Hand-over after the visit to a rack-server builder.

They need a 1200 W plug-in mains supply for a 12 V server. Two sit side by side and share the load. Either must carry the server alone, so that a technician can change one while it runs, and a dead unit must not pull down its partner. They want 100,000 a year at no more than 110 US dollars each.

Fixed by their bay (CRPS, long size):
- Case 73.5 mm wide, 40 high, 265 long. The bay's steel roof lies 0.5 to 1 mm above it, and the case must touch it for earthing.
- Card edge at the rear: 2 x 25 contacts at 2.54 mm pitch, 1.6 mm thick, 65.4 wide, 11 out. Eighteen contacts carry +12 V and eighteen the return.
- The bay's side wall has a cut-out for a catch 3 mm proud, which holds 8.4 mm behind the front. A key tab needs a slot 10 x 10 mm in the floor's rear end.
- C13 mains cords, with plugs 17 to 22 mm across their narrow side.

Output and mains:
- 12 V within 5%, 1200 W on 200 to 240 V, and at least 750 W on 100 to 127 V.
- Standby 12 V, 1.5 A, whenever mains is present.
- Full output for 10 ms after mains fails.
- At least 90% efficient at full load on 230 V.

Cooling: air comes from inside the server at up to 50 °C and must leave at the handle end, at most 20 K warmer.

Handling:
- At most 1.2 kg, and nothing more than 35 mm in front of the case, cord aside.
- Changed without tools. The release takes one thumb and at most 20 N.
- The unit must not come out while its cord is plugged in.
- The handle takes a 100 N pull, and folds at least 80 degrees up or down, clear of the cords.

Safety to IEC 62368-1, with protective earth.

## Design

**What the brief turns into**

The worst cases are 100 A out (1200 W / 12 V), 10 ms without mains, 50 °C air, a 100 N pull and a 20 N thumb. At 90% efficiency the unit may lose 133 W. I plan for 100 W, so it draws 1300 / 230 = 5.7 A. On 100 V the C14 inlet's 10 A is the limit, and output falls to an estimated 850 W.

**1. The fan goes at the handle end and stands through the case**

- A fan at the rear would collide with the card edge, which takes 65.4 of the 73.5 mm width. The rear therefore gets a grille above the card edge, with 44 holes 4.8 mm square.
- Air at 50 °C weighs 1.09 kg/m³, so the flow for a 15 K rise is 100 / (1.09 x 1005 x 15) = 0.0061 m³/s, or 13 CFM. I choose a bought 40 x 40 x 56 mm fan with two counter-rotating rotors, rated 32 CFM free and 900 Pa.
- Inside 0.76 mm sheet only 38.5 mm of height is left. Floor and cover therefore have windows, in which the 40 mm fan stands flush.
- The inlet sits beside the fan, and the latch runs along the near wall.

**2. A thin steel case with a separate front side plate**

- Floor, cover and two walls measure about 60,000 mm². In 0.76 mm galvanised steel that is 0.36 kg before cut-outs. Sheet of 1.5 mm would add 0.35 kg and bring a 1.0 kg unit to 1.35 kg, over the limit.
- Only the front panel is 1.52 mm, because it carries the handle.
- With the near wall in one piece, latch and panel would have to be riveted inside the tray. A separate side plate leaves both sides of these rivets open on the bench. It laps behind the base's wall and takes one screw there.
- The cover is held by a hook and seven countersunk screws. Extruded collars give at least 1.66 mm of M3 thread, where the flat sheet would give 0.76.

**3. Ten milliseconds from a can that barely fits**

- A boost stage holds the bulk capacitor at 400 V. A resonant half bridge and a 16:1 transformer follow: 400 / 2 / 16 = 12.5 V before losses.
- From 400 down to 320 V, 680 µF gives ½ x 680e-6 x (400² - 320²) = 19.6 J. At about 1280 W that lasts 15 ms, or 10.7 ms with a can 20% low that starts from its ripple's trough, about 391 V. At 320 V the ratio alone gives 10 V, so the resonant stage must then raise the voltage 1.2 times. A 470 µF can 20% low would last only 8.5 ms, even from the full 400 V.
- The can is 30 mm in diameter and 55 long. Laid on the board, whose top is at 9.6 mm, it would reach 39.6 and hit the cover. It therefore lies in a 13.5 mm slot, which lowers it by 1.6 mm to 38.0.

**4. 100 A without diodes or bus bars**

- A rectifier diode dropping 0.5 V would lose 50 W at 100 A, and the efficiency target would be gone. Switches rectify instead, and more switches keep current from flowing back into a dead unit. These surface parts aren't in the model yet.
- Eighteen contacts share 100 A, 5.6 A each. Bus bars would add parts and solder joints. The price aim decides for a six-layer board with heavy copper, which loses an estimated 2.7 W on this path.
- A small flyback converter with its own transformer gives 12 V, 2 A of standby.

**5. Sinks in the fan's own lane**

- Bridge, boost switch, boost diode and two half-bridge switches lose 10 + 4 + 3 x 6 = 32 W. They share one aluminium profile 88 mm long, in line with the fan, with one insulating pad.
- Two finned blocks stand over the rectifiers, which sit under the board.
- Polycarbonate film 0.38 mm thick lines most of floor and cover, and parts of both walls.

**6. A latch that the plug gets in the way of**

- One hardened stainless leaf is spring, catch and release lever at once. A pivoted lever would need a pin and a coil spring as well.
- Its two barbs stand 3 mm proud, square in front and ramped behind. At an estimated 12 N the leaf meets the panel's window edge, with the barbs about 0.5 mm under the wall's face.
- That force acts about 69 mm ahead of the first rivet. Across the rivet hole the stress is 12 x 69 / 1.15 = 720 MPa, against a yield of about 1300 MPa at 48 HRC. The peak at the hole's edge is still to be worked out.
- Grip and handle leave 23.4 mm between them. A 22 mm plug passes and then stands in the grip's way.

**7. A handle on ears cut from the air outlet**

- Both steel ears are bent from metal that the outlet frees.
- The nylon handle turns 95 degrees each way on two spring pins, until its forks meet the ears.
- A central pull puts 50 N on each ear. The panel's relief corners are the weak spot.

**8. Closing the shield**

- Four stainless fingers stand about 1.7 mm above the cover and press on the bay's roof.
- A steel guard with cells 5 mm wide at most closes the outlet before the fan.

**How the pieces are made at 100,000 a year**

- *Base, side plate, cover, panel, guard:* progressive dies. This asks for one thickness per piece, reliefs beside bends, and inside radii of 0.8 mm (panel 1.3).
- *Latch and finger springs:* progressive dies in stainless strip. The latch is hardened afterwards.
- *Handle:* injection moulded in glass-filled nylon with 1 degree of draft, then drilled in line.
- *Grip:* PC-ABS moulded over the latch's tongue.
- *Heat sinks:* sawn from extruded profile, drilled and tapped.
- *Lower liner, pads, labels:* die-cut. The upper liner is formed warm and trimmed.
- *Boards:* etched and plated, surface parts underneath, leads soldered by a selective nozzle.
- *Bought:* fan, inlet, lamp, semiconductors, wound parts, capacitors, standoffs and fasteners.

**Order of assembly**

1. Clinch eight standoffs into the bare base, then stick in the lower liner.
2. Screw the semiconductors to their sink, complete the board and solder it. Bed the capacitor, boost choke and main transformer in silicone.
3. Slide the board in from the rear and drive seven screws.
4. Fit guard, fan and handle to the panel. Rivet latch and panel to the side plate. Snap in lamp and inlet.
5. Slide this front group in and screw it down. Fasten the earth lug through the slot in the side plate's ledge, and plug in the cables.
6. Rivet the fingers to the cover, stick on its liner, hook it on and drive its screws.
7. Test earth bond and insulation, burn in, and label.

**Check against the brief**

- *Bay, card edge, catch, key:* met in size; case 265 x 73.5 x 40 mm, card edge 65.4 x 1.6 and 11 out, catch 3 proud at 8.4, slot 10 x 10. The edge's contacts aren't drawn yet. Labels add 0.1 mm on top, inside the 0.5 mm gap under the roof.
- *Roof contact:* met in height, 1.7 mm free against a gap of 1 mm at most. Contact resistance is to be tested.
- *12 V within 5%, 1200 W, 750 W on low mains, load sharing, partner unharmed:* to be tested.
- *Standby 1.5 A:* sized for 2 A; to be tested.
- *Hold-up 10 ms:* 10.7 ms by calculation with a low can, before ageing. An end voltage below 320 V has to be worked out; to be tested.
- *90% efficiency:* 92% estimated; to be tested.
- *Air rise 20 K:* 15 K needs 13 CFM. On 100 V, 1000 - 850 = 150 W needs 14.5 CFM for 20 K; to be tested. There is no baffle beside the fan, and its windows leak too, so some air misses the sinks. Their temperatures must be calculated, to settle whether a baffle is needed.
- *1.2 kg:* about 1.0 kg as modelled; surface parts, heavy copper, wires and glue must still be added up.
- *35 mm in front:* met; the grip reaches 28 mm, the handle 23.
- *No tools, 20 N thumb:* about 12 N estimated; to be tested.
- *Cord blocks removal:* missed. Plugs of 19 mm or more block the grip. Slimmer ones leave it more travel and may not, which is an open risk. A 17 mm plug stands 3.3 mm from the grip and a 22 mm plug only 0.8 mm, so a thicker grip can't close the gap. Before release the latch needs a block that holds with every plug from 17 mm up, or someone might pull out a unit that is still on the mains. It has to be worked out how this block feels a plug of any width, and how far plug and leaf give way under a hard thumb. The model doesn't have this block yet.
- *100 N pull:* to be tested. Stress at the panel's relief corners is estimated at up to 220 MPa, about the sheet's yield, so there is little margin, and none for a pull off centre. The panel needs wider relief corners or stronger steel before release.
- *Handle 80 degrees:* met, 95 each way. A 22 mm plug leaves its arm only 0.6 mm, so the plug's play has to be checked.
- *IEC 62368-1:* to be tested. The model still lacks a mains fuse, and insulation distances need working out. The fan's windows in floor and cover, the latch's window, the inlet's cut-out and the barbs' slots stay unshielded, which may cost margin in the radio-noise test.
- *110 dollars:* not costed. The board without bus bars, the one-piece latch and the stamped case serve it.

design.py (build123d, millimetres) builds the pieces and their assembly, and ends with product, the parts list, where each made piece names the folder of its shop programs. Its other words: bodies: what moves as one, the first standing still; joins: how the copies of a body hold; joints: a tree, each at 0 in the pose drawn; holds_by: the pair that keeps a setting, or hand, or load; stops: copies that meet at the end of a range; cables: drawn only; order: each copy with the way it comes from, and how far; show: about six seconds of the product at work; stands: false if it is held, hung or bolted down; mounted: what a wall, door or bench holds; part_of: the larger machine; limbs: a latch, tab or flap that bends as part of its piece; yearly: how many are made in a year; spec: the ratings, loads, sizes and flows of such a product; turn: leaves its place by turning; tools: tool points with their payload. Part 1 of 2:

FILE: design.py
"""Hot-swap server power supply, 1200 W. The handle end is the front (x = 0), the latch is on the near side (y = 0)."""

from math import radians, tan

from build123d import *


LENGTH, WIDTH, HEIGHT = 265, 73.5, 40  # mates with a CRPS bay
MID = HEIGHT / 2

# Case
T, R = 0.76, 0.8  # sheet and inside bend radius
PANEL_T, PANEL_R = 1.52, 1.3
RELIEF = 1.6  # beside a bend
PRESS = 0.1
FRONT, REAR = 1.6, LENGTH - T  # front edge of base, side plate and cover; rear edge of the walls
UNDER = HEIGHT - T  # underside of the cover
COVER_EDGE = 1
LEDGE, SOLE = 8.6, 5  # flanges of the near wall, under the cover and on the floor
JOG = T / tan(radians(30))  # run of a joggle of one thickness
SEAM_X, SEAM_NOTCH, LAP = 98, 3, 9  # where the side plate laps behind the base's wall
EDGE_SLOT = (26, 47)
HOOK_X, HOOK_W, HOOK_REACH = 187, 4, 3.2
SEAT_L, SEAT_W, SEAT_DROP, SEAT_Y = 10, 1.8, 1, 2.3  # the cover's seat under the hook
FAR_JOG_Z, FAR_TOP, SKIRT_Z = 28.6, 38.3, 30.5  # far wall and the cover's skirt
GRILLE_EDGE, GRILLE_Z, GRILLE_FOOT, GRILLE_TABS = 69, 11.6, 4, (14, 24)  # rear grille
VENT, VENT_PITCH, VENTS, VENT_CENTRE = 4.8, 6, (11, 4), (35, 25.8)
LIPS, LIP_H = ((3, 12), (24, 70.5)), 6  # under the card edge
KEY_SLOT = 10  # between the lips; a tab of the CRPS bay enters it, and stops a unit that is upside down

# Screws and rivets: a seat is a point on the outer face and the way that this faces
M3, TAP_DRILL, M3_HOLE = 3, 2.5, 3.4
FLAT_HEAD = 0.55
COLLAR_H = {T: 0.9, PANEL_T: 1.3}  # as high as each sheet gives; 1.7 and 2.8 of thread
SCREW_SINK, RIVET_SINK = (4.4, 5.5), (3.1, 4.2)  # hole, mouth
UP, DOWN, NEAR, FAR = (0, 0, 1), (0, 0, -1), (0, -1, 0), (0, 1, 0)
TOP_SEATS = [((x, 4.7, HEIGHT), UP) for x in (6, 117.7, 254.4)]
SEAM_SEAT = ((102.4, 0, 17), NEAR)
SKIRT_SEATS = [((x, WIDTH, 34.5), FAR) for x in (68, 178, 255)]
FOOT_SEAT = ((9, 20.5, 0), DOWN)
TAB_X, TAB_Z = 16.5, 14.2
LOW_TAB_SEAT, HIGH_TAB_SEAT = (((TAB_X, WIDTH, MID + dz), FAR) for dz in (-TAB_Z, TAB_Z))  # the upper screw takes skirt, wall and tab
PANEL_COLLARS = [FOOT_SEAT, LOW_TAB_SEAT, ((TAB_X, WIDTH - T, MID + TAB_Z), FAR)]
PANEL_RIVETS = [((6.4, 0, MID + dz), NEAR) for dz in (-12.7, 12.7)]
LATCH_RIVETS = [((50.8, 0, MID + 3), NEAR), ((66, 0, MID), NEAR)]

# Fan: 40 x 40 x 56, holes 32 apart
FAN, FAN_L, FAN_HOLES, FAN_HOLE, FAN_BARREL, FAN_BORE, HUB_D = 40, 56, 32, 3.5, 39.6, 38, 19
FAN_X, FAN_Y = PANEL_T + T, 51.1
GUARD_W, GUARD_D, GUARD_WEB = 37.8, 39, 0.8
GUARD_CELL, GUARD_RINGS = 4.2, ((8.5, 10), (13.5, 15), (18.5, 20))  # outer radius and number of cells, none over 5 across
FAN_FLANGES = ((0, 4.6), (22, 30.2), (51.4, FAN_L))
FAN_JOINT, ROTOR_L, STATOR_L = 26, 20, 8
STRAP_L, STRAP_W, STRAP_SLANT = 24, 2.2, 6
WINDOW_W, WINDOW_END, WINDOW_WAIST, WINDOW_R = 40.8, 59, 23.6, 1.5
TONGUES = ((7.4, 20), (33, 53))

# Front panel
OUTLET_D, OUTLET_H = 37, 33
HANDLE_Y, EAR_SPAN, EAR_H, PIVOT_X, PIN_D = 52.5, 35.8, 6, -13.5, 2
EAR_YS = [HANDLE_Y - EAR_SPAN / 2, HANDLE_Y + EAR_SPAN / 2]
PIN_TIGHT = 0.08
EAR_RIB_Y, EAR_RIB_H, EAR_RIB_XS = 35.8, 16, (-2.5, -5.5)  # the near ear widens into a rib at its root
EAR_JOGS = ((-6.3, -9.3), (-1, -4.7))  # each ear steps toward the inlet; the far one runs on from the far flange
INLET_Y, INLET_CUT, INLET_KEY = 20.5, (19.6, 27.2), 5  # IEC 60320 C14; the corners on the earth pin's side are chamfered
INLET_FLANGE, INLET_DEPTH, INLET_TAB = (3.4, 22.5, 30.5), 16, 7
INLET_PINS = {"live": (-2, -7, 12), "neutral": (-2, 7, 12), "earth": (2, 0, 15)}  # y, z, length; seen from outside, earth up, live is left
LAMP_Y, LAMP_Z, LAMP_D = 7, 7.3, 3.2
RIVET_TAB, FOOT = (11, 7.6), (14, 16)
FAR_TAB, FAR_TAB_ROOT, FAR_TAB_JOG = (4.6, TAB_X + 4.2, 7.6), 12.5, (9.3, 11.7)  # start, end and height of its pad

# Handle
HANDLE_REACH, HANDLE_W, HANDLE_H, HANDLE_R = 6.8, 5, 5.6, 1.5
GROOVE_W, GROOVE_DEPTH, FORK_PLAY, HANDLE_SWING = 1.6, 1.2, 0.25, 95

# Latch
LEAF_W, LEAF_R, LEAF_END, LEAF_ROOT = 15, 1.2, 71, 47.5
LEAF_SET, LEAF_SET_X = 1.5, 43.5  # the free leaf is bent toward the wall by this angle, and presses there with 2 N
WEB_X, TONGUE_Y, TONGUE_W, TONGUE_TIP = -5.8, 7.3, 12, -24.5
BARB_X, BARB_L, BARB_LAND, BARB_OUT, BARB_SPAN = 8.4, 10, 2, 3, 12.8  # catch in the CRPS bay's wall
RAMP_SUNK, BARB_PLAY = 0.25, 0.45  # the ramp starts inside the wall
LATCH_SWING = 6.5  # at 12 N; the bent leaf then draws the barbs 0.5 under the wall's face
LATCH_STOP = 2 * T + LEAF_ROOT * tan(radians(LATCH_SWING))
GRIP_X, GRIP_L, GRIP_W, GRIP_T = -8, 20, 16, 2.8  # a C13 plug 23 thick passes between grip and handle, and then blocks the stroke
RIB_RADII, RIB_W, RIB_H = (7, 10.5, 14, 17.5), 1.2, 0.4
KEY_HOLES, KEY_D = (-13, -20), 3  # the grip flows through them

# Earthing fingers
COMB_T, COMB_R, COMB_Y, COMB_BACK = 0.15, 0.6, 38.3, (87.5, 96)
FINGER_YS = [COMB_Y + dy for dy in (-12.6, -4.5, 4.5, 12.6)]
FINGER_W, FINGER_RISE, FINGER_PRELOAD, FINGER_XS = 5, 2.6, 0.2, (72.5, 75.5, 80, 85.5)  # tip, heel, crest, root
FINGER_SLOT_X, FINGER_SLOT = 80.1, (12.6, 5.8)
COMB_RIVETS = [((91.7, COMB_Y + dy, HEIGHT), UP) for dy in (-7.5, 7.5)]

# Labels and liners
LABEL_T, LINER_T = 0.1, 0.38
RATING_LABEL = (177, 246, 18.5, 68.5)
WARNING_LABEL, CAUTION_LABEL = (161.5, 176.5, 38.2, 68.5), (156, 176.5, 18.5, 38)
MARK_W, MARK_DEPTH, LABEL_MARKS = 0.4, 0.2, (((145, 38), 60, 90), ((196, 70), 100, 0))  # lines that the labels are laid to: middle, length, angle
CODE_LABEL = (202, 246, 6.5, 15.5)
LINER_R = 0.6
UPPER_LINER, LINER_DIP, LINER_DIP_XS = (60.5, 260, 9.2, 71.5), 0.6, (69, 70.5, 97, 98.5)  # it dips under the fingers
FLAP_TOPS = (34, 38)  # the lower liner is folded up both walls
LOWER_LINER = [(45, 5.5), (110, 5.5), (110, 0), (190, 0), (190, 5.5), (240, 5.5), (240, 70.5), (172, 70.5), (172, WIDTH), (74, WIDTH), (74, 70.5),
               (60, 70.5), (60, 30.5), (45, 30.5)]

# Main board
BOARD_Z, BOARD_T = 8, 1.6
DECK = BOARD_Z + BOARD_T
CARD_Y, CARD_W, CARD_OUT, CARD_PITCH = 35.9, 65.4, 11, 2.54  # CRPS card edge, 2 x 25 contacts
CARD_NEAR, CARD_FAR, CARD_TIP = CARD_Y - CARD_W / 2, CARD_Y + CARD_W / 2, LENGTH + CARD_OUT
BOARD_OUTLINE = [(33, CARD_NEAR), (CARD_TIP, CARD_NEAR), (CARD_TIP, CARD_FAR), (263.5, CARD_FAR), (263.5, 71), (60, 71), (60, 30), (33, 30)]
BOARD_R, BOARD_HOLE, LEAD_PLAY, LEAD_OUT = 1, 3.2, 0.3, 1.5
BOARD_SCREWS = [(37.5, 7.7), (69, 65), (105, 11.8), (173, 65), (177, 11.8), (231, 11.8), (257.5, 65)]
EARTH_POST, STANDOFF_D = (29, 10), 5.4
WASHER_T, WAVE_T, LUG_T, LUG_L = 0.4, 0.5, 0.8, 12

# Heat sinks; the fins of the primary one lie in the fan's own lane
SINK_X, SINK_L, SINK_FACE, SINK_WEB, SINK_DEPTH = 78, 88, 48, 5.5, 21.5
SINK_FOOT_W, SINK_FOOT_Y, SINK_HOLE, SINK_TAP = 6.5, 5.25, 7, 5.5
FIN_T, FIN_PITCH, SCREW_LANE = 1.3, 3.4, 4.6
DEVICE_SCREW_Z = 19.5  # the shoulders of a TO-247's leads stay above the board
FIN_ZS = [DEVICE_SCREW_Z + side * (SCREW_LANE / 2 + FIN_PITCH * n) for side, count in ((-1, 5), (1, 2)) for n in range(count)]
SINK_SCREWS = [(x, SINK_FACE + SINK_FOOT_Y) for x in (91, 161)]
INSULATOR_T, INSULATOR_OVER, INSULATOR_ZS = 0.25, 2.5, (0.3, 28.3)  # it reaches 2.5 past the devices all round
BLOCK_L, BLOCK_BASE, BLOCK_H, BLOCK_PITCH, BLOCK_FINS, BLOCK_HOLE_X = 18, 5, 22, 4.4, 6, 4.3  # one over each row of rectifiers
BLOCK_W, MIDDLE = (BLOCK_FINS - 1) * BLOCK_PITCH + FIN_T, 41
BLOCKS = [(218, MIDDLE + dy) for dy in (-17.3, 17.3)]
BLOCK_SCREWS = [(x + BLOCK_HOLE_X, y) for x, y in BLOCKS]

# Control board
CONTROL_X, CONTROL_Y, CONTROL_L, CONTROL_H = 135, 37.2, 58, 22
HEADER_PINS, HEADER_PITCH, HEADER_Z, HEADER_LEG = 16, 2, 3, 3
HEADER_NETS = "PGND NEG G1 VSENSE PGND VAC TEMP VBUS REPORT PGND GDA GDB OCS FB EN VCC"
HEADER_XS = [(n - (HEADER_PINS - 1) / 2) * HEADER_PITCH for n in range(HEADER_PINS)]

# Bought parts on the main board, and their leads (x, y, diameter) in the order of their pins
CAN_AT, CAN_D, CAN_L, CAN_SLOT = (138.5, 18.3), 30, 55, 13.5  # the bulk capacitor lies in a slot of the board
CAN_Z = ((CAN_D / 2)**2 - (CAN_SLOT / 2)**2)**0.5
BRIDGE_LEADS = [(x, 2, 1.2) for x in (7.62, 2.54, -2.54, -7.62)]
SWITCH_LEADS = [(x, 2.6, 1.2) for x in (5.45, 0, -5.45)]
DIODE_LEADS = [(x, 2.6, 0.9) for x in (2.54, -2.54)]
FILTER_LEADS = [(-7.5, -4, 1.1), (-7.5, 4, 1.1), (7.5, 4, 1.1), (7.5, -4, 1.1)]
BOOST_LEADS = [(-5, 4.5, 1.3), (5, -4.5, 1.3)]
BULK_LEADS = [(31, 5, 1.3), (31, -5, 1.3)]
MAIN_LEADS = [(-15.5, y, 1.3) for y in (0, 8)] + [(15.5, 3.6 * (n - 4.5), 2) for n in range(10)]
STANDBY_LEADS = [(-7.6, y, 0.7) for y in (2.5, 7.5, -3.5, -7.5)] + [(7.6, y, 0.7) for y in (-5, 5)]
OUTPUT_LEADS = [(x, y, 2) for y in (0, -3.6, 3.6) for x in (-3.5, 3.5)]
HEADER_LEADS = [(x, -BOARD_T - HEADER_LEG, 0.5) for x in HEADER_XS]
DEVICE_Y = SINK_FACE - INSULATOR_T
DEVICES = {"D1": (89.2, 4, BRIDGE_LEADS), "Q1": (110, 5, SWITCH_LEADS), "D2": (125, 4.6, DIODE_LEADS),  # screwed to the sink: x, thickness, leads
           "Q2": (139.8, 5, SWITCH_LEADS), "Q3": (157.3, 5, SWITCH_LEADS)}
ACROSS = Rot(0, 0, -90)
MOUNTED = {  # reference: place on the board, leads
    **{ref: (Pos(x, DEVICE_Y) * Rot(0, 0, 180), pins) for ref, (x, _, pins) in DEVICES.items()},
    "L1": (Pos(66.8, 16) * ACROSS, FILTER_LEADS), "L2": (Pos(70, 44.3) * ACROSS, FILTER_LEADS), "L3": (Pos(91.3, 19) * ACROSS, BOOST_LEADS),
    "C1": (Pos(*CAN_AT), BULK_LEADS), "T1": (Pos(189.5, MIDDLE), MAIN_LEADS), "T2": (Pos(194, 13.5), STANDBY_LEADS),
    "L4": (Pos(240.5, 33.5), OUTPUT_LEADS), "J4": (Pos(CONTROL_X, CONTROL_Y), HEADER_LEADS)}
LIVE_PIN, NEUTRAL_PIN, FAN_PLUG, LAMP_PLUG = (38, 17.5), (38, 25.42), (233, 23), (243.2, 23)
LAMP_LANE, LAMP_LANE_XS = (5.4, DECK + 0.9), (90, 115)  # the lamp's cable is glued down on the board here, 3 clear of the side plate's lap

ON_FLOOR = (Align.CENTER, Align.CENTER, Align.MIN)
HANGING = (Align.CENTER, Align.CENTER, Align.MAX)


def seat(point, normal, depth=0):
    return Plane(Vector(point) - Vector(normal) * depth, z_dir=normal).location


def section(*points, t=T, r=R):
    """Section of a bent strip, from its centre line."""
    points = [Vector(point) for point in points]
    ways = [(b - a).normalized() for a, b in zip(points, points[1:])]
    setbacks = [0, *[(r + t / 2) * tan(radians(a.get_angle(b)) / 2) for a, b in zip(ways, ways[1:])], 0]
    with BuildSketch() as strip:
        with BuildLine():
            legs = [Line(points[n] + way * setbacks[n], points[n + 1] - way * setbacks[n + 1]) for n, way in enumerate(ways)]
            for a, b in zip(legs, legs[1:]):
                TangentArc(a @ 1, b @ 0, tangent=a % 1)
        trace(line_width=t)
    return strip.sketch


def patch(x0, x1, y0, y1, r=0, mode=Mode.ADD):
    with Locations(((x0 + x1) / 2, (y0 + y1) / 2)):
        RectangleRounded(x1 - x0, y1 - y0, r, mode=mode) if r else Rectangle(x1 - x0, y1 - y0, mode=mode)


def block(x0, x1, y0, y1, z0, z1, mode=Mode.ADD):
    with Locations((x0, y0, z0)):
        Box(x1 - x0, y1 - y0, z1 - z0, align=Align.MIN, mode=mode)


def countersinks(seats, size):
    with Locations(*[seat(*s) for s in seats]):
        CounterSinkHole(size[0] / 2, size[1] / 2, depth=T, counter_sink_angle=90)


def collars(seats, t=T):
    """Extruded M3 collars in the sheet that lies behind the seats."""
    with Locations(*[seat(*s, T) for s in seats]):
        Cylinder((M3 + t) / 2, t + COLLAR_H[t], align=HANGING)
        Cylinder(M3 / 2, t + COLLAR_H[t], align=HANGING, mode=Mode.SUBTRACT)


def rivet_holes(seats, t):
    with Locations(*[seat(*s, T) for s in seats]):
        Cylinder(RIVET_SINK[0] / 2, t, align=HANGING, mode=Mode.SUBTRACT)


def fan_window():
    """The fan's flanges and flat stand in it, flush with the case."""
    patch(0, WINDOW_END, FAN_Y - WINDOW_W / 2, FAN_Y + WINDOW_W / 2, WINDOW_R)
    for x0, x1 in TONGUES:
        patch(x0, x1, 0, FAN_Y - WINDOW_WAIST / 2, mode=Mode.SUBTRACT)
        patch(x0, x1, FAN_Y + WINDOW_WAIST / 2, WIDTH, mode=Mode.SUBTRACT)


def inlet_cut(play=0):
    with BuildSketch() as cut:
        Rectangle(*[size - play for size in INLET_CUT])
        chamfer(cut.vertices().group_by(Axis.X)[-1], INLET_KEY)
        fillet(cut.vertices(), 1)
    return cut.sketch


def make_base():
    h = T / 2
    with BuildPart() as base:
        with BuildSketch(Plane.YZ.offset(FRONT)):
            add(section((LEDGE, UNDER - h), (h, UNDER - h), (h, h), (WIDTH - h, h), (WIDTH - h, FAR_JOG_Z),
                        (WIDTH - T - h, FAR_JOG_Z + JOG), (WIDTH - T - h, FAR_TOP)))
        extrude(amount=REAR - FRONT)
        # the side plate takes the place of the near wall's front part
        block(0, SEAM_X, 0, LEDGE, 0, HEIGHT, Mode.SUBTRACT)
        block(FRONT, SEAM_X, COVER_EDGE, LEDGE, 0, T)
        block(SEAM_X - RELIEF, SEAM_X, 0, T + R + 0.5, 0, T, Mode.SUBTRACT)
        # the ledge gives way to the hook and the rear grille
        block(HOOK_X - SEAT_L / 2, HOOK_X + SEAT_L / 2, 0, LEDGE, UNDER - T - R - 0.4, HEIGHT, Mode.SUBTRACT)
        block(REAR - R - 0.3, LENGTH, 0, LEDGE, UNDER - T - R, HEIGHT, Mode.SUBTRACT)
        block(LENGTH - GRILLE_FOOT - 0.5, LENGTH, T + R + 0.8, LEDGE, UNDER - T, HEIGHT, Mode.SUBTRACT)
        with BuildSketch(Plane.YZ.offset(HOOK_X)):
            add(section((h, MID), (h, HEIGHT - h), (HOOK_REACH, HEIGHT - h)))
        extrude(amount=HOOK_W / 2, both=True)
        # room for the panel's upper tab, fan window, key slot and rear lips
        block(0, FAR_TAB_JOG[1] + 0.7, FAN_Y, WIDTH, FAR_JOG_Z - 0.8, HEIGHT, Mode.SUBTRACT)
        with BuildSketch():
            fan_window()
            patch(REAR - KEY_SLOT, LENGTH + 1, LIPS[0][1] + 1, LIPS[1][0] - 1, 1)
        extrude(amount=T, mode=Mode.SUBTRACT)
        for y0, y1 in LIPS:
            block(LENGTH - T - R - 0.5, LENGTH, y0 - 1, y1 + 1, 0, T, Mode.SUBTRACT)
            with BuildSketch(Plane.XZ.offset(-y1)):
                add(section((LENGTH - 5, h), (LENGTH - h, h), (LENGTH - h, LIP_H)))
            extrude(amount=y1 - y0)
        countersinks([SEAM_SEAT, FOOT_SEAT, LOW_TAB_SEAT], SCREW_SINK)
        with Locations(seat(*HIGH_TAB_SEAT, T)):
            Hole(M3_HOLE / 2, T)
        collars(TOP_SEATS[1:] + SKIRT_SEATS)
        with Locations(*BOARD_SCREWS, EARTH_POST):
            Hole(STANDOFF_D / 2, T)
    return base.part


def make_side_plate():
    h, jog_x = T / 2, SEAM_X - JOG - 0.4
    with BuildPart() as plate:
        with BuildSketch(Plane.YZ.offset(FRONT)):
            add(section((LEDGE, UNDER - h), (h, UNDER - h), (h, T + h), (SOLE, T + h)))
        extrude(amount=jog_x - 0.8 - FRONT)
        with BuildSketch(Plane.XY.offset(SEAM_NOTCH)):
            add(section((jog_x - 2, h), (jog_x, h), (jog_x + JOG, T + h), (SEAM_X + LAP, T + h)))
        extrude(amount=UNDER - 2 * SEAM_NOTCH + T / 2)
        block(*EDGE_SLOT, 0, LEDGE, UNDER - T - R - 0.2, HEIGHT, Mode.SUBTRACT)
        with BuildSketch(Plane.XZ):
            with Locations(*[(BARB_X + BARB_L / 2, MID + side * (BARB_SPAN - BARB_PLAY) / 2) for side in (-1, 1)]):
                RectangleRounded(BARB_L + 2 * BARB_PLAY, T + 3 * BARB_PLAY, 0.4)
        extrude(amount=-T, mode=Mode.SUBTRACT)
        countersinks(PANEL_RIVETS + LATCH_RIVETS, RIVET_SINK)
        collars([TOP_SEATS[0], SEAM_SEAT])
    return plate.part

def make_cover():
    h, ramp = T / 2, SEAT_L / 2 - 0.9
    with BuildPart() as cover:
        with BuildSketch(Plane.YZ.offset(FRONT)):
            add(section((COVER_EDGE, HEIGHT - h), (WIDTH - h, HEIGHT - h), (WIDTH - h, SKIRT_Z)))
        extrude(amount=LENGTH - FRONT)
        with BuildSketch(Plane.XY.offset(UNDER)):
            fan_window()
            with Locations(*[(FINGER_SLOT_X, y) for y in FINGER_YS]):
                RectangleRounded(*FINGER_SLOT, 0.4)
            patch(HOOK_X - SEAT_L / 2, HOOK_X + SEAT_L / 2, 0, SEAT_Y + SEAT_W / 2 + 0.8)
            patch(LENGTH - T - R - 0.5, LENGTH, 0, GRILLE_EDGE + 1)
        extrude(amount=T, mode=Mode.SUBTRACT)
        for side in (-1, 1):
            with BuildSketch(Plane.XZ.offset(-SEAT_Y)):
                add(section(*[(HOOK_X + side * x, HEIGHT - h - drop) for x, drop in
                              ((SEAT_L / 2 + 1, 0), (ramp, 0), (ramp - SEAT_DROP / tan(radians(35)), SEAT_DROP), (0.7, SEAT_DROP))]))
            extrude(amount=SEAT_W / 2, both=True)
        # rear grille: a foot stiffens its lower edge, and two tabs bear on the ends of the walls
        with BuildSketch(Plane.XZ.offset(-GRILLE_EDGE)):
            add(section((LENGTH - 5, HEIGHT - h), (LENGTH - h, HEIGHT - h), (LENGTH - h, GRILLE_Z + h), (LENGTH - GRILLE_FOOT, GRILLE_Z + h)))
        extrude(amount=GRILLE_EDGE - COVER_EDGE)
        block(REAR, LENGTH, 0, WIDTH, *GRILLE_TABS)
        with BuildSketch(Plane.YZ.offset(LENGTH)):
            with Locations(VENT_CENTRE), GridLocations(VENT_PITCH, VENT_PITCH, *VENTS):
                RectangleRounded(VENT, VENT, 0.5)
        extrude(amount=-T, mode=Mode.SUBTRACT)
        countersinks(TOP_SEATS + SKIRT_SEATS + [HIGH_TAB_SEAT], SCREW_SINK)
        countersinks(COMB_RIVETS, RIVET_SINK)
        for at, length, angle in LABEL_MARKS:
            with Locations((*at, HEIGHT)):
                Box(length, MARK_W, 2 * MARK_DEPTH, rotation=(0, 0, angle), mode=Mode.SUBTRACT)
    return cover.part

def make_front_panel():
    t, h, zone = PANEL_T, PANEL_T / 2, PANEL_T + PANEL_R
    rib_root = EAR_RIB_Y - h - PANEL_R - 0.2
    far, (pad_x0, pad_x1, pad_h), lance = WIDTH - T, FAR_TAB, EAR_H / 2 + RELIEF
    foot_y0, foot_y1 = FOOT_SEAT[0][1] - FOOT[1] / 2, FOOT_SEAT[0][1] + FOOT[1] / 2
    bent = dict(t=t, r=PANEL_R)
    with BuildPart() as panel:
        with BuildSketch(Plane.YZ):
            patch(T + zone, far, 0.2, UNDER, 0.6)
            with BuildSketch(mode=Mode.SUBTRACT), Locations((FAN_Y, MID)):
                Circle(OUTLET_D / 2)
                Rectangle(FAN, OUTLET_H, mode=Mode.INTERSECT)
            with Locations((FAN_Y, MID)), GridLocations(FAN_HOLES, FAN_HOLES, 2, 2):
                Circle(M3_HOLE / 2, mode=Mode.SUBTRACT)
            with Locations((INLET_Y, MID)):
                add(inlet_cut(), mode=Mode.SUBTRACT)
            with Locations((LAMP_Y, LAMP_Z)):
                Circle(LAMP_D / 2, mode=Mode.SUBTRACT)
            # the edge of the latch's window is its stop
            patch(0, LATCH_STOP, MID - LEAF_W / 2 - 0.5, MID + LEAF_W / 2 + 0.5, mode=Mode.SUBTRACT)
            # reliefs round ears, far flange and foot
            patch(rib_root, FAN_Y, MID - EAR_RIB_H / 2 - RELIEF, MID + EAR_RIB_H / 2 + RELIEF, 0.6, Mode.SUBTRACT)
            patch(FAN_Y, WIDTH, MID - lance, MID + lance, mode=Mode.SUBTRACT)
            patch(far - zone, WIDTH, MID - FAR_TAB_ROOT, MID, mode=Mode.SUBTRACT)
            patch(far - zone - 0.6, WIDTH, MID - FAR_TAB_ROOT - RELIEF, MID - FAR_TAB_ROOT, 0.6, Mode.SUBTRACT)
            patch(foot_y0 - RELIEF, foot_y1 + RELIEF, -1, T + zone + 0.2, 0.6, Mode.SUBTRACT)
        extrude(amount=t)
        # both ears come out of the outlet: the near one is bent forward, the far one is lanced and stays in line with the flange
        with BuildSketch(Plane.XY.offset(MID)):
            add(section((h, rib_root - 1), (h, EAR_RIB_Y), (EAR_RIB_XS[0], EAR_RIB_Y), **bent))
        extrude(amount=EAR_RIB_H / 2, both=True)
        with BuildSketch(Plane.XZ.offset(-EAR_RIB_Y)):
            edge = list(zip(EAR_RIB_XS, (EAR_RIB_H / 2, EAR_H / 2)))
            Polygon(*[(x, MID + z) for x, z in edge], *[(x, MID - z) for x, z in reversed(edge)], align=None)
        extrude(amount=h, both=True)
        with BuildSketch(Plane.XY.offset(MID - FAR_TAB_ROOT)):
            add(section((h, far - zone - 0.7), (h, far - h), (pad_x0, far - h), **bent))
        extrude(amount=FAR_TAB_ROOT - lance)
        block(pad_x0, FAR_TAB_JOG[0] - 1, far - t, far, MID - FAR_TAB_ROOT, MID + FAR_TAB_ROOT)
        with BuildSketch(Plane.XY.offset(MID)):
            for (x, y), jog, ear in zip(((EAR_RIB_XS[1], EAR_RIB_Y), (pad_x0, far - h)), EAR_JOGS, EAR_YS):
                add(section((x, y), (jog[0], y), (jog[1], ear), (PIVOT_X, ear), **bent))
        extrude(amount=EAR_H / 2, both=True)
        with Locations(*[seat((PIVOT_X, y, MID), FAR) for y in EAR_YS]):
            Cylinder(EAR_H / 2, t)
            Cylinder(PIN_D / 2, t, mode=Mode.SUBTRACT)
        # the flange's pads; the upper one follows the wall's joggle
        with Locations((0, 0, MID - TAB_Z)):
            block(pad_x0, pad_x1, far - t, far, -pad_h / 2, pad_h / 2)
        with BuildSketch(Plane.XY.offset(MID + TAB_Z)):
            add(section((pad_x0, far - h), (FAR_TAB_JOG[0], far - h), (FAR_TAB_JOG[1], far - T - h), (pad_x1, far - T - h), **bent))
        extrude(amount=pad_h / 2, both=True)
        for (_, _, z), _ in PANEL_RIVETS:
            with BuildSketch(Plane.XY.offset(z)):
                add(section((h, T + zone + 0.5), (h, T + h), (RIVET_TAB[0], T + h), **bent))
            extrude(amount=RIVET_TAB[1] / 2, both=True)
        with BuildSketch(Plane.XZ.offset(-foot_y1)):
            add(section((h, T + zone + 0.5), (h, T + h), (FOOT[0], T + h), **bent))
        extrude(amount=FOOT[1])
        rivet_holes(PANEL_RIVETS, t)
        collars(PANEL_COLLARS, t)
    return panel.part


def make_latch_spring():
    y, root = 1.5 * T, BARB_SPAN / 2 - T / 2 - LEAF_R - 0.4
    with BuildPart() as leaf:
        with BuildSketch(Plane.XY.offset(MID)):
            add(section((LEAF_END, y), (WEB_X, y), (WEB_X, TONGUE_Y), (TONGUE_TIP, TONGUE_Y), r=LEAF_R))
        extrude(amount=LEAF_W / 2, both=True)
        with BuildSketch(Plane.XZ):
            patch(GRIP_X, LEAF_END, MID - LEAF_W / 2, MID + LEAF_W / 2, 0.5)
            patch(TONGUE_TIP, 0, MID - TONGUE_W / 2, MID + TONGUE_W / 2, 2)
            for z0, z1 in ((0, MID - root), (MID + root, HEIGHT)):
                patch(BARB_X - 1.2, BARB_X + BARB_L + 1.2, z0, z1, 0.4, Mode.SUBTRACT)
            with Locations(*[(x, MID) for x in KEY_HOLES]):
                Circle(KEY_D / 2, mode=Mode.SUBTRACT)
        extrude(amount=-2 * TONGUE_Y, mode=Mode.INTERSECT)
        # two barbs: square to the front, a ramp to the rear
        with BuildSketch(Plane.YZ.offset(BARB_X)):
            low, high = MID - BARB_SPAN / 2, MID + BARB_SPAN / 2
            add(section((-BARB_OUT, low), (y, low), (y, high), (-BARB_OUT, high), r=LEAF_R))
        extrude(amount=BARB_L)
        with BuildSketch():
            Polygon((BARB_X + BARB_LAND, -BARB_OUT), (BARB_X + BARB_L, -BARB_OUT), (BARB_X + BARB_L, RAMP_SUNK), align=None)
        extrude(amount=HEIGHT, mode=Mode.SUBTRACT)
        rivet_holes(LATCH_RIVETS, T)
    return leaf.part


GRIP_PLACE = Pos(GRIP_X, TONGUE_Y, MID) * Rot(90, 0, 0)


def make_latch_grip():
    with BuildPart() as grip:
        with BuildSketch() as outline:
            patch(-GRIP_L, 0, -GRIP_W / 2, GRIP_W / 2)
            fillet(outline.vertices().group_by(Axis.X)[0], 2.5)
        extrude(amount=GRIP_T / 2, both=True, taper=2)
        fillet([e for face in grip.faces().filter_by(Plane.XY) for e in face.edges()], 0.6)
        # curved thumb ribs
        with BuildSketch(Plane.XY.offset(GRIP_T / 2)):
            with Locations((2, 0)):
                for r in sorted(RIB_RADII, reverse=True):
                    Circle(r + RIB_W / 2)
                    Circle(r - RIB_W / 2, mode=Mode.SUBTRACT)
            patch(-GRIP_L, -1.5, 2.5 - GRIP_W / 2, GRIP_W / 2 - 2.5, mode=Mode.INTERSECT)
        extrude(amount=RIB_H)
        add(GRIP_PLACE.inverse() * make_latch_spring(), mode=Mode.SUBTRACT)
    return grip.part


def make_finger_spring():
    z = UNDER - COMB_T / 2
    tip, heel, crest, root = FINGER_XS
    with BuildPart() as comb:
        with BuildSketch(Plane.XZ):
            add(section((tip, z + FINGER_PRELOAD), (heel, z - 0.2), (crest, z + FINGER_RISE), (root, z), (COMB_BACK[1], z), t=COMB_T, r=COMB_R))
        extrude(amount=-WIDTH)
        with BuildSketch():
            for y in FINGER_YS:
                patch(tip, COMB_BACK[1], y - FINGER_W / 2, y + FINGER_W / 2, 0.8)
            patch(*COMB_BACK, FINGER_YS[0], FINGER_YS[-1])
        extrude(amount=2 * HEIGHT, mode=Mode.INTERSECT)
        rivet_holes(COMB_RIVETS, COMB_T)
    return comb.part


def make_handle(drilled=True):
    """Its origin lies on the pivot's axis."""
    def loop(width, end):
        with BuildSketch() as band:
            with BuildLine():
                FilletPolyline((end, -EAR_SPAN / 2), (-HANDLE_REACH, -EAR_SPAN / 2), (-HANDLE_REACH, EAR_SPAN / 2), (end, EAR_SPAN / 2),
                               radius=HANDLE_R + HANDLE_W / 2)
            trace(line_width=width)
        return band.sketch

    with BuildPart() as handle:
        extrude(loop(HANDLE_W, HANDLE_H), amount=HANDLE_H / 2, both=True, taper=1)
        fillet([e for face in handle.faces().filter_by(Plane.XY) for e in face.edges()], 1)
        with BuildSketch(Plane.XZ):
            patch(-3 * HANDLE_REACH, 0, -HANDLE_H, HANDLE_H)
            Circle(HANDLE_H / 2)
        extrude(amount=FAN, both=True, mode=Mode.INTERSECT)
        # grooves core out the bar
        for side in (-1, 1):
            with BuildSketch(Plane.XY.offset(side * HANDLE_H / 2)):
                add(loop(GROOVE_W, 0))
                patch(-EAR_H / 2 - 1.5, 0, -FAN, FAN, mode=Mode.SUBTRACT)
            extrude(amount=-side * GROOVE_DEPTH, taper=3, mode=Mode.SUBTRACT)
        # forks for the ears; their floors stop the swing
        for y in (-EAR_SPAN / 2, EAR_SPAN / 2):
            block(-EAR_H / 2 - FORK_PLAY, HANDLE_H, y - PANEL_T / 2 - FORK_PLAY, y + PANEL_T / 2 + FORK_PLAY, -HANDLE_H, HANDLE_H, Mode.SUBTRACT)
        if drilled:
            with Locations(seat((0, 0, 0), FAR)):
                Hole(PIN_D / 2, FAN)
    return handle.part


def make_fan_guard():  # it closes the shield before the fan
    with BuildPart() as guard:
        with BuildSketch():
            RectangleRounded(GUARD_W, GUARD_W, 1)
            Circle(GUARD_D / 2)
            with GridLocations(FAN_HOLES, FAN_HOLES, 2, 2):
                Circle(M3_HOLE / 2, mode=Mode.SUBTRACT)
            for r, count in GUARD_RINGS:
                with BuildSketch(mode=Mode.SUBTRACT) as cells:
                    Circle(r)
                    Circle(r - GUARD_CELL, mode=Mode.SUBTRACT)
                    with PolarLocations(r, count):
                        Rectangle(3 * GUARD_CELL, GUARD_WEB, mode=Mode.SUBTRACT)
                    fillet(cells.vertices(), 0.5)
        extrude(amount=T)
    return guard.part


def make_film(thickness, outline, holes=(), hole_d=0):
    """A die-cut piece; its outline is a list of corners, or x0, x1, y0, y1."""
    with BuildPart() as film:
        with BuildSketch() as shape:
            Polygon(*outline, align=None) if isinstance(outline, list) else patch(*outline)
            fillet(shape.vertices(), 1)
            for hole in holes:
                with Locations(hole):
                    Circle(hole_d / 2, mode=Mode.SUBTRACT)
        extrude(amount=thickness)
    return film.part


def make_rating_label():
    return make_film(LABEL_T, RATING_LABEL)


def make_warning_label():
    return make_film(LABEL_T, WARNING_LABEL)


def make_caution_label():
    return make_film(LABEL_T, CAUTION_LABEL)


def make_code_label():
    return make_film(LABEL_T, CODE_LABEL)


def make_upper_liner():
    (x0, x1, y0, y1), top = UPPER_LINER, UNDER - LINER_T / 2
    dip = zip(LINER_DIP_XS, (top, top - LINER_DIP, top - LINER_DIP, top))
    with BuildPart() as liner:
        with BuildSketch(Plane.XZ.offset(-y0)):
            add(section((x0, top), *dip, (x1, top), t=LINER_T, r=LINER_R))
        extrude(amount=y0 - y1)
    return liner.part


def make_lower_liner():
    near, far = T + LINER_T / 2, WIDTH - 2 * T - LINER_T / 2  # the far flap lies on the wall's joggle
    with BuildPart() as liner:
        with BuildSketch(Plane.YZ):
            add(section((near, FLAP_TOPS[0]), (near, near), (far, near), (far, FLAP_TOPS[1]), t=LINER_T, r=LINER_R))
        extrude(amount=LENGTH)
        add(make_film(HEIGHT, LOWER_LINER, BOARD_SCREWS[1:-1], STANDOFF_D + 0.4), mode=Mode.INTERSECT)
    return liner.part


DEVICE_XS = [x for x, _, _ in DEVICES.values()]


def make_insulating_pad():
    outline = (SINK_X - INSULATOR_OVER, SINK_X + SINK_L + INSULATOR_OVER, *INSULATOR_ZS)
    return make_film(INSULATOR_T, outline, [(x, DEVICE_SCREW_Z) for x in DEVICE_XS], BOARD_HOLE)


def make_thermal_pad():
    return make_film(INSULATOR_T, (-BLOCK_L / 2, BLOCK_L / 2, -BLOCK_W / 2, BLOCK_W / 2), [(BLOCK_HOLE_X, 0)], BOARD_HOLE)


def make_primary_sink():
    """Its origin lies on the board, under the front end of the face that takes the devices."""
    with BuildPart() as sink:
        with BuildSketch(Plane.YZ) as profile:
            patch(0, SINK_WEB, min(FIN_ZS) - FIN_T / 2, max(FIN_ZS) + FIN_T / 2)
            patch(SINK_FOOT_Y - SINK_FOOT_W / 2, SINK_FOOT_Y + SINK_FOOT_W / 2, 0, min(FIN_ZS) + 2 * FIN_PITCH + FIN_T / 2)
            for z in FIN_ZS:
                patch(SINK_WEB, SINK_DEPTH, z - FIN_T / 2, z + FIN_T / 2)
            fillet(profile.vertices(), 0.4)
        extrude(amount=SINK_L)
        with Locations(*[seat((x - SINK_X, 0, DEVICE_SCREW_Z), NEAR) for x in DEVICE_XS]):
            Hole(M3 / 2, SINK_WEB + 1)
        with Locations(*[(x - SINK_X, SINK_FOOT_Y, 0) for x, _ in SINK_SCREWS]):
            Cylinder(M3 / 2, SINK_TAP, align=ON_FLOOR, mode=Mode.SUBTRACT)
            Cylinder(TAP_DRILL / 2, SINK_HOLE - 0.7, align=ON_FLOOR, mode=Mode.SUBTRACT)
    return sink.part


def make_rectifier_sink():
    with BuildPart() as sink:
        with BuildSketch(Plane.YZ) as profile:
            Rectangle(BLOCK_W, BLOCK_BASE, align=(Align.CENTER, Align.MIN))
            with GridLocations(BLOCK_PITCH, 1, BLOCK_FINS, 1):
                Rectangle(FIN_T, BLOCK_H, align=(Align.CENTER, Align.MIN))
            fillet(profile.vertices(), 0.4)
        extrude(amount=BLOCK_L / 2, both=True)
        with Locations((BLOCK_HOLE_X, 0)):
            Hole(M3 / 2, BLOCK_BASE + 1)
    return sink.part


def make_main_board():
    with BuildPart() as board:
        with BuildSketch() as outline:
            Polygon(*BOARD_OUTLINE, align=None)
            with Locations(CAN_AT):
                Rectangle(CAN_L + 2 * BOARD_R, CAN_SLOT, mode=Mode.SUBTRACT)
            fillet(outline.vertices(), BOARD_R)
            with Locations(*BOARD_SCREWS, *SINK_SCREWS, *BLOCK_SCREWS):
                Circle(BOARD_HOLE / 2, mode=Mode.SUBTRACT)
            for place, pins in MOUNTED.values():
                for d in {d for _, _, d in pins}:
                    with Locations(*[place * Pos(x, y) for x, y, size in pins if size == d]):
                        Circle((d + LEAD_PLAY) / 2, mode=Mode.SUBTRACT)
        extrude(amount=BOARD_T)
    return board.part


def make_control_board():
    with BuildPart() as board:
        with BuildSketch():
            patch(-CONTROL_L / 2, CONTROL_L / 2, 0, CONTROL_H, BOARD_R)
            with Locations(*[(x, HEADER_Z) for x in HEADER_XS]):
                Circle((HEADER_LEADS[0][2] + LEAD_PLAY) / 2, mode=Mode.SUBTRACT)
        extrude(amount=BOARD_T)
    return board.part


# Bought parts. Those on the main board stand on z = 0. Each is one solid, with its leads and without its inside

def leads(pins, height):
    for x, y, d in pins:
        with Locations((x, y, -BOARD_T - LEAD_OUT)):
            Cylinder(d / 2, height + BOARD_T + LEAD_OUT, align=ON_FLOOR)


def make_device(width, height, thickness, hole_z, pins):
    """A power semiconductor with its back on y = 0."""
    foot = DEVICE_SCREW_Z - hole_z
    with BuildPart() as device:
        block(-width / 2, width / 2, 0, thickness, foot, foot + height)
        with Locations(seat((0, 0, DEVICE_SCREW_Z), FAR)):
            Hole(1.7, thickness)
        leads(pins, foot + 1)
    return device.part

def make_choke(diameter, width, pins):
    with BuildPart() as choke:
        with BuildSketch(Plane.XZ):
            with Locations((0, diameter / 2 + 0.1)):
                Circle(diameter / 2)
                Circle(diameter / 6, mode=Mode.SUBTRACT)
        extrude(amount=width / 2, both=True)
        fillet(choke.edges().filter_by(GeomType.CIRCLE), diameter / 9)
        block(-0.4 * diameter, 0.4 * diameter, -width / 2, width / 2, 0.6, 1.8)
        Box(4, width, 1, align=ON_FLOOR)
        leads(pins, 1)
    return choke.part


def make_transformer(length, width, height, core, coil, pins):
    with BuildPart() as transformer:
        Box(length, width, 2, align=ON_FLOOR)
        Box(core, width, height, align=ON_FLOOR)
        with Locations((0, 0, 0.25 * height)):
            Cylinder(coil / 2, 0.55 * height, align=ON_FLOOR)
        leads(pins, 1)
    return transformer.part


def make_output_choke():
    with BuildPart() as choke:
        Box(13, 13, 14, align=ON_FLOOR)
        fillet(choke.edges().filter_by(Axis.Z), 1)
        leads(OUTPUT_LEADS, 1)
    return choke.part


def make_bulk_capacitor():
    with BuildPart() as capacitor:
        with Locations((0, 0, CAN_Z)):
            Cylinder(CAN_D / 2, CAN_L, rotation=(0, 90, 0))
        fillet(capacitor.edges().filter_by(GeomType.CIRCLE), 1)
        for x, y, _ in BULK_LEADS:
            block(CAN_L / 2, x + 1, y - 1, y + 1, CAN_Z - 0.5, CAN_Z + 0.5)
        leads(BULK_LEADS, CAN_Z)
    return capacitor.part


def make_pin_header():
    with BuildPart() as header:
        half, (_, y, d) = HEADER_PINS * HEADER_PITCH / 2, HEADER_LEADS[0]
        block(-half, half, y - 0.8, -BOARD_T, 0, HEADER_Z + 1)
        leads(HEADER_LEADS, 1)
        with Locations(*[seat((x, 1, HEADER_Z), FAR) for x in HEADER_XS]):
            Cylinder(d / 2, BOARD_T + 2, align=HANGING)
    return header.part


def make_fan():
    """The frame, along x from its front face."""
    with BuildPart() as fan:
        with BuildSketch(Plane.YZ):
            Rectangle(FAN, FAN)
            Rectangle(FAN_BARREL, FAN_BARREL, rotation=45, mode=Mode.INTERSECT)
        extrude(amount=FAN_L)
        for x0, x1 in FAN_FLANGES:
            with BuildSketch(Plane.YZ.offset(x0)):
                RectangleRounded(FAN, FAN, 1.5)
                with GridLocations(FAN_HOLES, FAN_HOLES, 2, 2):
                    Circle(FAN_HOLE / 2, mode=Mode.SUBTRACT)
            extrude(amount=x1 - x0)
        # joint of the two halves, and the slanted strap that locks them
        with Locations((FAN_JOINT, 0, FAN / 2)):
            Box(0.6, FAN, 1, mode=Mode.SUBTRACT)
            Box(STRAP_W + 1.2, STRAP_L + 1.2, 1, rotation=(0, 0, STRAP_SLANT), mode=Mode.SUBTRACT)
            Box(STRAP_W, STRAP_L, 0.5, rotation=(0, 0, STRAP_SLANT), align=HANGING)
        with BuildSketch(Plane.YZ):
            Circle(FAN_BORE / 2)
        extrude(amount=FAN_L, mode=Mode.SUBTRACT)
        with BuildSketch(Plane.YZ.offset(FAN_L / 2)):
            Circle(HUB_D / 2)
            for angle in (45, -45):
                Rectangle(FAN_BORE + 1, 1.2, rotation=angle)
        extrude(amount=STATOR_L / 2, both=True)
    return fan.part

def make_rotor(blades, slant):
    """Along z from the stator's face."""
    with BuildPart() as rotor:
        with Locations((0, 0, ROTOR_L / 2 + 1)), PolarLocations(FAN_BORE / 3, blades):
            Box(FAN_BORE / 2, 0.9, ROTOR_L - 3, rotation=(slant, 0, 0))
        Cylinder(FAN_BORE / 2 - 0.5, ROTOR_L, align=ON_FLOOR, mode=Mode.INTERSECT)
        Cylinder(HUB_D / 2, ROTOR_L, align=ON_FLOOR)
    return rotor.part


def make_inlet():
    """IEC 60320 C14, snapped into the panel, whose face is x = 0."""
    flange, h, floor = INLET_FLANGE[0], INLET_CUT[1], 17 - INLET_FLANGE[0]
    with BuildPart() as inlet:
        with BuildSketch(Plane.YZ):
            RectangleRounded(*INLET_FLANGE[1:], 1.5)
        extrude(amount=-flange)
        with BuildSketch(Plane.YZ):
            add(inlet_cut(0.1))
        extrude(amount=INLET_DEPTH)
        with BuildSketch(Plane.XZ):
            Polygon((PANEL_T, -h / 2 - 0.5), (PANEL_T + 4, -h / 2 + 0.1), (PANEL_T + 4, h / 2 - 0.1), (PANEL_T, h / 2 + 0.5), align=None)
        extrude(amount=3, both=True)
        with BuildSketch(Plane.YZ.offset(floor)) as recess:
            Rectangle(16.3, 24.25)
            chamfer(recess.vertices().group_by(Axis.X)[-1], 4.5)
        extrude(amount=-17, mode=Mode.SUBTRACT)
        for y, z, length in INLET_PINS.values():
            block(floor - length, floor, y - 2, y + 2, z - 1, z + 1)
            block(INLET_DEPTH, INLET_DEPTH + INLET_TAB, y - 2.4, y + 2.4, z - 0.4, z + 0.4)
    return inlet.part


def make_lamp():
    with BuildPart() as lamp:
        with BuildSketch(Plane.XZ):
            r = LAMP_D / 2 - 0.05
            barb = [(r, -PANEL_T - 3), (r + 0.4, -PANEL_T), (r, -PANEL_T)]
            Polygon((0, -9), (r, -9), *barb, (r, 0), (r + 0.6, 0), (r + 0.6, 0.8), (r - 0.2, 0.8), (r - 0.6, 2), (0, 2.3), align=None)
        revolve(axis=Axis.Z)
    return lamp.part


def cross_recess(top, width, depth):
    for angle in (0, 90):
        with BuildSketch(Plane.XZ.rotated((0, 0, angle))) as wing:
            Polygon((-width / 2, top), (-0.4, top - depth), (0.4, top - depth), (width / 2, top), align=None)
        extrude(wing.sketch, amount=0.35, both=True, mode=Mode.SUBTRACT)


def make_flat_screw(length):
    with BuildPart() as screw:
        Cone(SCREW_SINK[1] / 2 - FLAT_HEAD, SCREW_SINK[1] / 2, FLAT_HEAD, align=HANGING)
        Cylinder(M3 / 2, length, align=HANGING)
        cross_recess(0, 2.8, 1.4)
    return screw.part


def make_pan_screw(length):
    with BuildPart() as screw:
        Cylinder(2.8, 2.4, align=ON_FLOOR)
        fillet(screw.edges().sort_by(Axis.Z)[-1], 1.2)
        Cylinder(M3 / 2, length, align=HANGING)
        cross_recess(2.4, M3, 1.6)
    return screw.part


def make_lock_nut():
    with BuildPart() as nut:
        with BuildSketch():
            RegularPolygon(2.75, 6, major_radius=False, rotation=30)
        extrude(amount=2.4)
        Cylinder(2.5, 4, align=ON_FLOOR)
        Hole(M3 / 2)
    return nut.part


def make_rivet(grip):
    """Countersunk tubular rivet, as set."""
    mouth = RIVET_SINK[1] / 2
    with BuildPart() as rivet:
        with BuildSketch(Plane.XZ):
            Polygon((1.2, -0.3), (1.2, -grip - 0.3), (2.4, -grip - 0.3), (2.4, -grip), (1.5, -grip), (1.5, 1.5 - mouth), (mouth, 0), (1.5, 0), align=None)
        revolve(axis=Axis.Z)
    return rivet.part


def make_tube(outside, bore, length):
    with BuildPart() as tube:
        Cylinder(outside / 2, length, align=ON_FLOOR)
        Hole(bore / 2)
    return tube.part


def make_standoff():
    with BuildPart() as standoff:
        add(make_tube(STANDOFF_D, M3, BOARD_Z))
        add(make_tube(STANDOFF_D + PRESS, M3, T))
    return standoff.part


def make_earth_lug():
    with BuildPart() as lug:
        Cylinder(3.3, LUG_T, align=ON_FLOOR)
        block(-2, 2, 0, LUG_L, 0, LUG_T)
        with Locations(seat((0, LUG_L, 2), FAR)):
            Cylinder(1.9, 6, align=HANGING)
        Hole(BOARD_HOLE / 2)
    return lug.part


def on_deck(ref):
    return Pos(0, 0, DECK) * MOUNTED[ref][0]


FAN_CORNERS = [(FAN_Y + i * FAN_HOLES / 2, MID + j * FAN_HOLES / 2) for i in (-1, 1) for j in (-1, 1)]
CASE_SEATS, PANEL_SEATS = [SEAM_SEAT] + TOP_SEATS + SKIRT_SEATS, [FOOT_SEAT, LOW_TAB_SEAT, HIGH_TAB_SEAT]
BOARD_SEATS = [((x, y, DECK), UP) for x, y in BOARD_SCREWS]
SINK_SEATS = [((x, y, BOARD_Z), DOWN) for x, y in SINK_SCREWS + BLOCK_SCREWS]
DEVICE_SEATS = [((x, DEVICE_Y - t, DECK + DEVICE_SCREW_Z), NEAR) for x, t, _ in DEVICES.values()]
LUG_Z = BOARD_Z + WASHER_T

if __name__ == "__main__":
    case_screw, panel_screw, lock_nut, wave_washer = make_flat_screw(3), make_flat_screw(4), make_lock_nut(), make_tube(7, BOARD_HOLE, WAVE_T)
    board_screw, device_screw, fan_screw = make_pan_screw(6), make_pan_screw(10), make_pan_screw(12)
    panel_rivet, latch_rivet, comb_rivet = make_rivet(T + PANEL_T), make_rivet(2 * T), make_rivet(T + COMB_T)
    standoff, pin, thermal_pad, rectifier_sink = make_standoff(), make_tube(PIN_D + PIN_TIGHT, 1.2, 5), make_thermal_pad(), make_rectifier_sink()
    switch, filter_choke = make_device(15.9, 21, DEVICES["Q1"][1], 14.8, SWITCH_LEADS), make_choke(22, 13, FILTER_LEADS)
    fan_middle, behind_flange = (FAN_X + FAN_L / 2, FAN_Y, MID), Plane.YZ.offset(FAN_X + FAN_FLANGES[0][1]).location * Pos(FAN_Y, MID)
    assembly = Compound(children=[
        Location() * make_base(),  # Base-1
        Location() * make_side_plate(),  # Side plate-1
        Location() * make_front_panel(),  # Front panel-1
        Location() * make_cover(),  # Cover-1
        Location() * make_finger_spring(),  # Finger spring-1
        Location() * make_latch_spring(),  # Latch spring-1
        GRIP_PLACE * make_latch_grip(),  # Latch grip-1
        Pos(PIVOT_X, HANDLE_Y, MID) * make_handle(),  # Handle-1
        *[seat((PIVOT_X, y, MID), FAR, 2.5) * pin for y in EAR_YS],  # Spring pin
        Plane.YZ.offset(PANEL_T).location * Pos(FAN_Y, MID) * make_fan_guard(),  # Fan guard-1
        Pos(FAN_X, FAN_Y, MID) * make_fan(),  # Fan-1
        seat(fan_middle, (-1, 0, 0), -STATOR_L / 2) * make_rotor(5, 35),  # Front rotor-1
        seat(fan_middle, (1, 0, 0), -STATOR_L / 2) * make_rotor(7, -30),  # Rear rotor-1
        *[seat((0, y, z), (-1, 0, 0)) * fan_screw for y, z in FAN_CORNERS],  # Fan screw
        *[behind_flange * corner * lock_nut for corner in PolarLocations(FAN_HOLES / 2**0.5, 4, 45)],  # Fan nut
        Pos(0, INLET_Y, MID) * make_inlet(),  # Inlet-1
        seat((0, LAMP_Y, LAMP_Z), (-1, 0, 0)) * make_lamp(),  # Status lamp-1
        *[seat(*s) * case_screw for s in CASE_SEATS],  # Case screw
        *[seat(*s) * panel_screw for s in PANEL_SEATS],  # Panel screw
        *[seat(*s) * panel_rivet for s in PANEL_RIVETS],  # Panel rivet
        *[seat(*s) * latch_rivet for s in LATCH_RIVETS],  # Latch rivet
        *[seat(*s) * comb_rivet for s in COMB_RIVETS],  # Finger rivet
        Pos(0, 0, HEIGHT) * make_rating_label(),  # Rating label-1
        Pos(0, 0, HEIGHT) * make_warning_label(),  # Warning label-1
        Pos(0, 0, HEIGHT) * make_caution_label(),  # Caution label-1
        Pos(0, 0, HEIGHT) * make_code_label(),  # Code label-1
        Location() * make_upper_liner(),  # Upper liner-1
        Location() * make_lower_liner(),  # Lower liner-1
        *[Pos(x, y) * standoff for x, y in BOARD_SCREWS + [EARTH_POST]],  # Standoff
        Pos(*EARTH_POST, BOARD_Z) * make_tube(6, BOARD_HOLE, WASHER_T),  # Toothed washer-1
        Pos(*EARTH_POST, LUG_Z) * make_earth_lug(),  # Earth lug-1
        Pos(*EARTH_POST, LUG_Z + LUG_T) * board_screw,  # Earth screw-1
        Pos(0, 0, BOARD_Z) * make_main_board(),  # Main board-1
        *[seat(*s, -WAVE_T) * board_screw for s in BOARD_SEATS],  # Board screw
        on_deck("J4") * Rot(90, 0, 0) * make_control_board(),  # Control board-1
        on_deck("J4") * make_pin_header(),  # Pin header-1
        Pos(SINK_X, SINK_FACE, DECK) * make_primary_sink(),  # Primary heat sink-1
        Pos(0, SINK_FACE, DECK) * Rot(90, 0, 0) * make_insulating_pad(),  # Insulating pad-1
        *[Pos(x, y, DECK) * thermal_pad for x, y in BLOCKS],  # Thermal pad
        *[Pos(x, y, DECK + INSULATOR_T) * rectifier_sink for x, y in BLOCKS],  # Rectifier heat sink
        *[seat(*s, -WAVE_T) * board_screw for s in SINK_SEATS],  # Sink screw
        on_deck("D1") * make_device(22, 18.5, DEVICES["D1"][1], 14.5, BRIDGE_LEADS),  # Bridge rectifier-1
        on_deck("D2") * make_device(10.2, 16, DEVICES["D2"][1], 12.6, DIODE_LEADS),  # Boost diode-1
        *[on_deck(ref) * switch for ref in ("Q1", "Q2", "Q3")],  # Power switch
        *[seat(*s, -WAVE_T) * device_screw for s in DEVICE_SEATS],  # Device screw
        *[seat(*s) * wave_washer for s in DEVICE_SEATS + SINK_SEATS + BOARD_SEATS],  # Wave washer
        *[on_deck(ref) * filter_choke for ref in ("L1", "L2")],  # Filter choke
        on_deck("L3") * make_choke(28, 15, BOOST_LEADS),  # Boost choke-1
        on_deck("C1") * make_bulk_capacitor(),  # Bulk capacitor-1
        on_deck("T1") * make_transformer(35, 35, 25, 26, 32, MAIN_LEADS),  # Main transformer-1
        on_deck("T2") * make_transformer(20, 19, 16, 12, 19, STANDBY_LEADS),  # Standby transformer-1
        on_deck("L4") * make_output_choke(),  # Output choke-1
    ])


def made(folder, material, finish, **more):
    return {"folder": folder, "material": material, "finish": finish, **more}


def bought(name, material, finish, grams, **more):
    return {"bought": name, "material": material, "finish": finish, "grams": grams, **more}


def copies(name, count):
    return [f"{name}-{n + 1}" for n in range(count)]


def thread(male, start, end):
    return [{"male": male, "d": M3, "pitch": 0.5, "from": list(start), "to": list(end)}]


def flat_screw(length):
    return bought(f"undercut countersunk screw M3 x {length}, cross recess, with locking patch", "cold-heading steel C10C", "zinc steel", 0.06 * length,
                  threads=thread(True, (0, 0, -FLAT_HEAD), (0, 0, -length)))


STEEL = "galvanised steel DX51D"
FAN_UNIT = "fan 40 x 56 counter-rotating 12 V 18 W 32 CFM 900 Pa"
ON_SINK = ["Bridge rectifier-1", "Power switch-1", "Boost diode-1", "Power switch-2", "Power switch-3"]
ON_BOARD = copies("Filter choke", 2) + ["Boost choke-1", "Bulk capacitor-1", "Main transformer-1", "Standby transformer-1", "Output choke-1"]
HEAVY = ["Boost choke-1", "Bulk capacitor-1", "Main transformer-1"]  # bedded in neutral-curing (alkoxy) silicone glue, which spares their leads
RIVETED = {"Panel rivet": "Front panel-1", "Latch rivet": "Latch spring-1", "Finger rivet": "Finger spring-1"}
LABELS = ["Rating label-1", "Warning label-1", "Caution label-1", "Code label-1"]
CASE_SCREWS, FAN_NUTS = copies("Case screw", len(CASE_SEATS)), copies("Fan nut", 4)
WASHERS = copies("Wave washer", len(DEVICE_SEATS + SINK_SEATS + BOARD_SEATS))
TAB_END = INLET_DEPTH + INLET_TAB
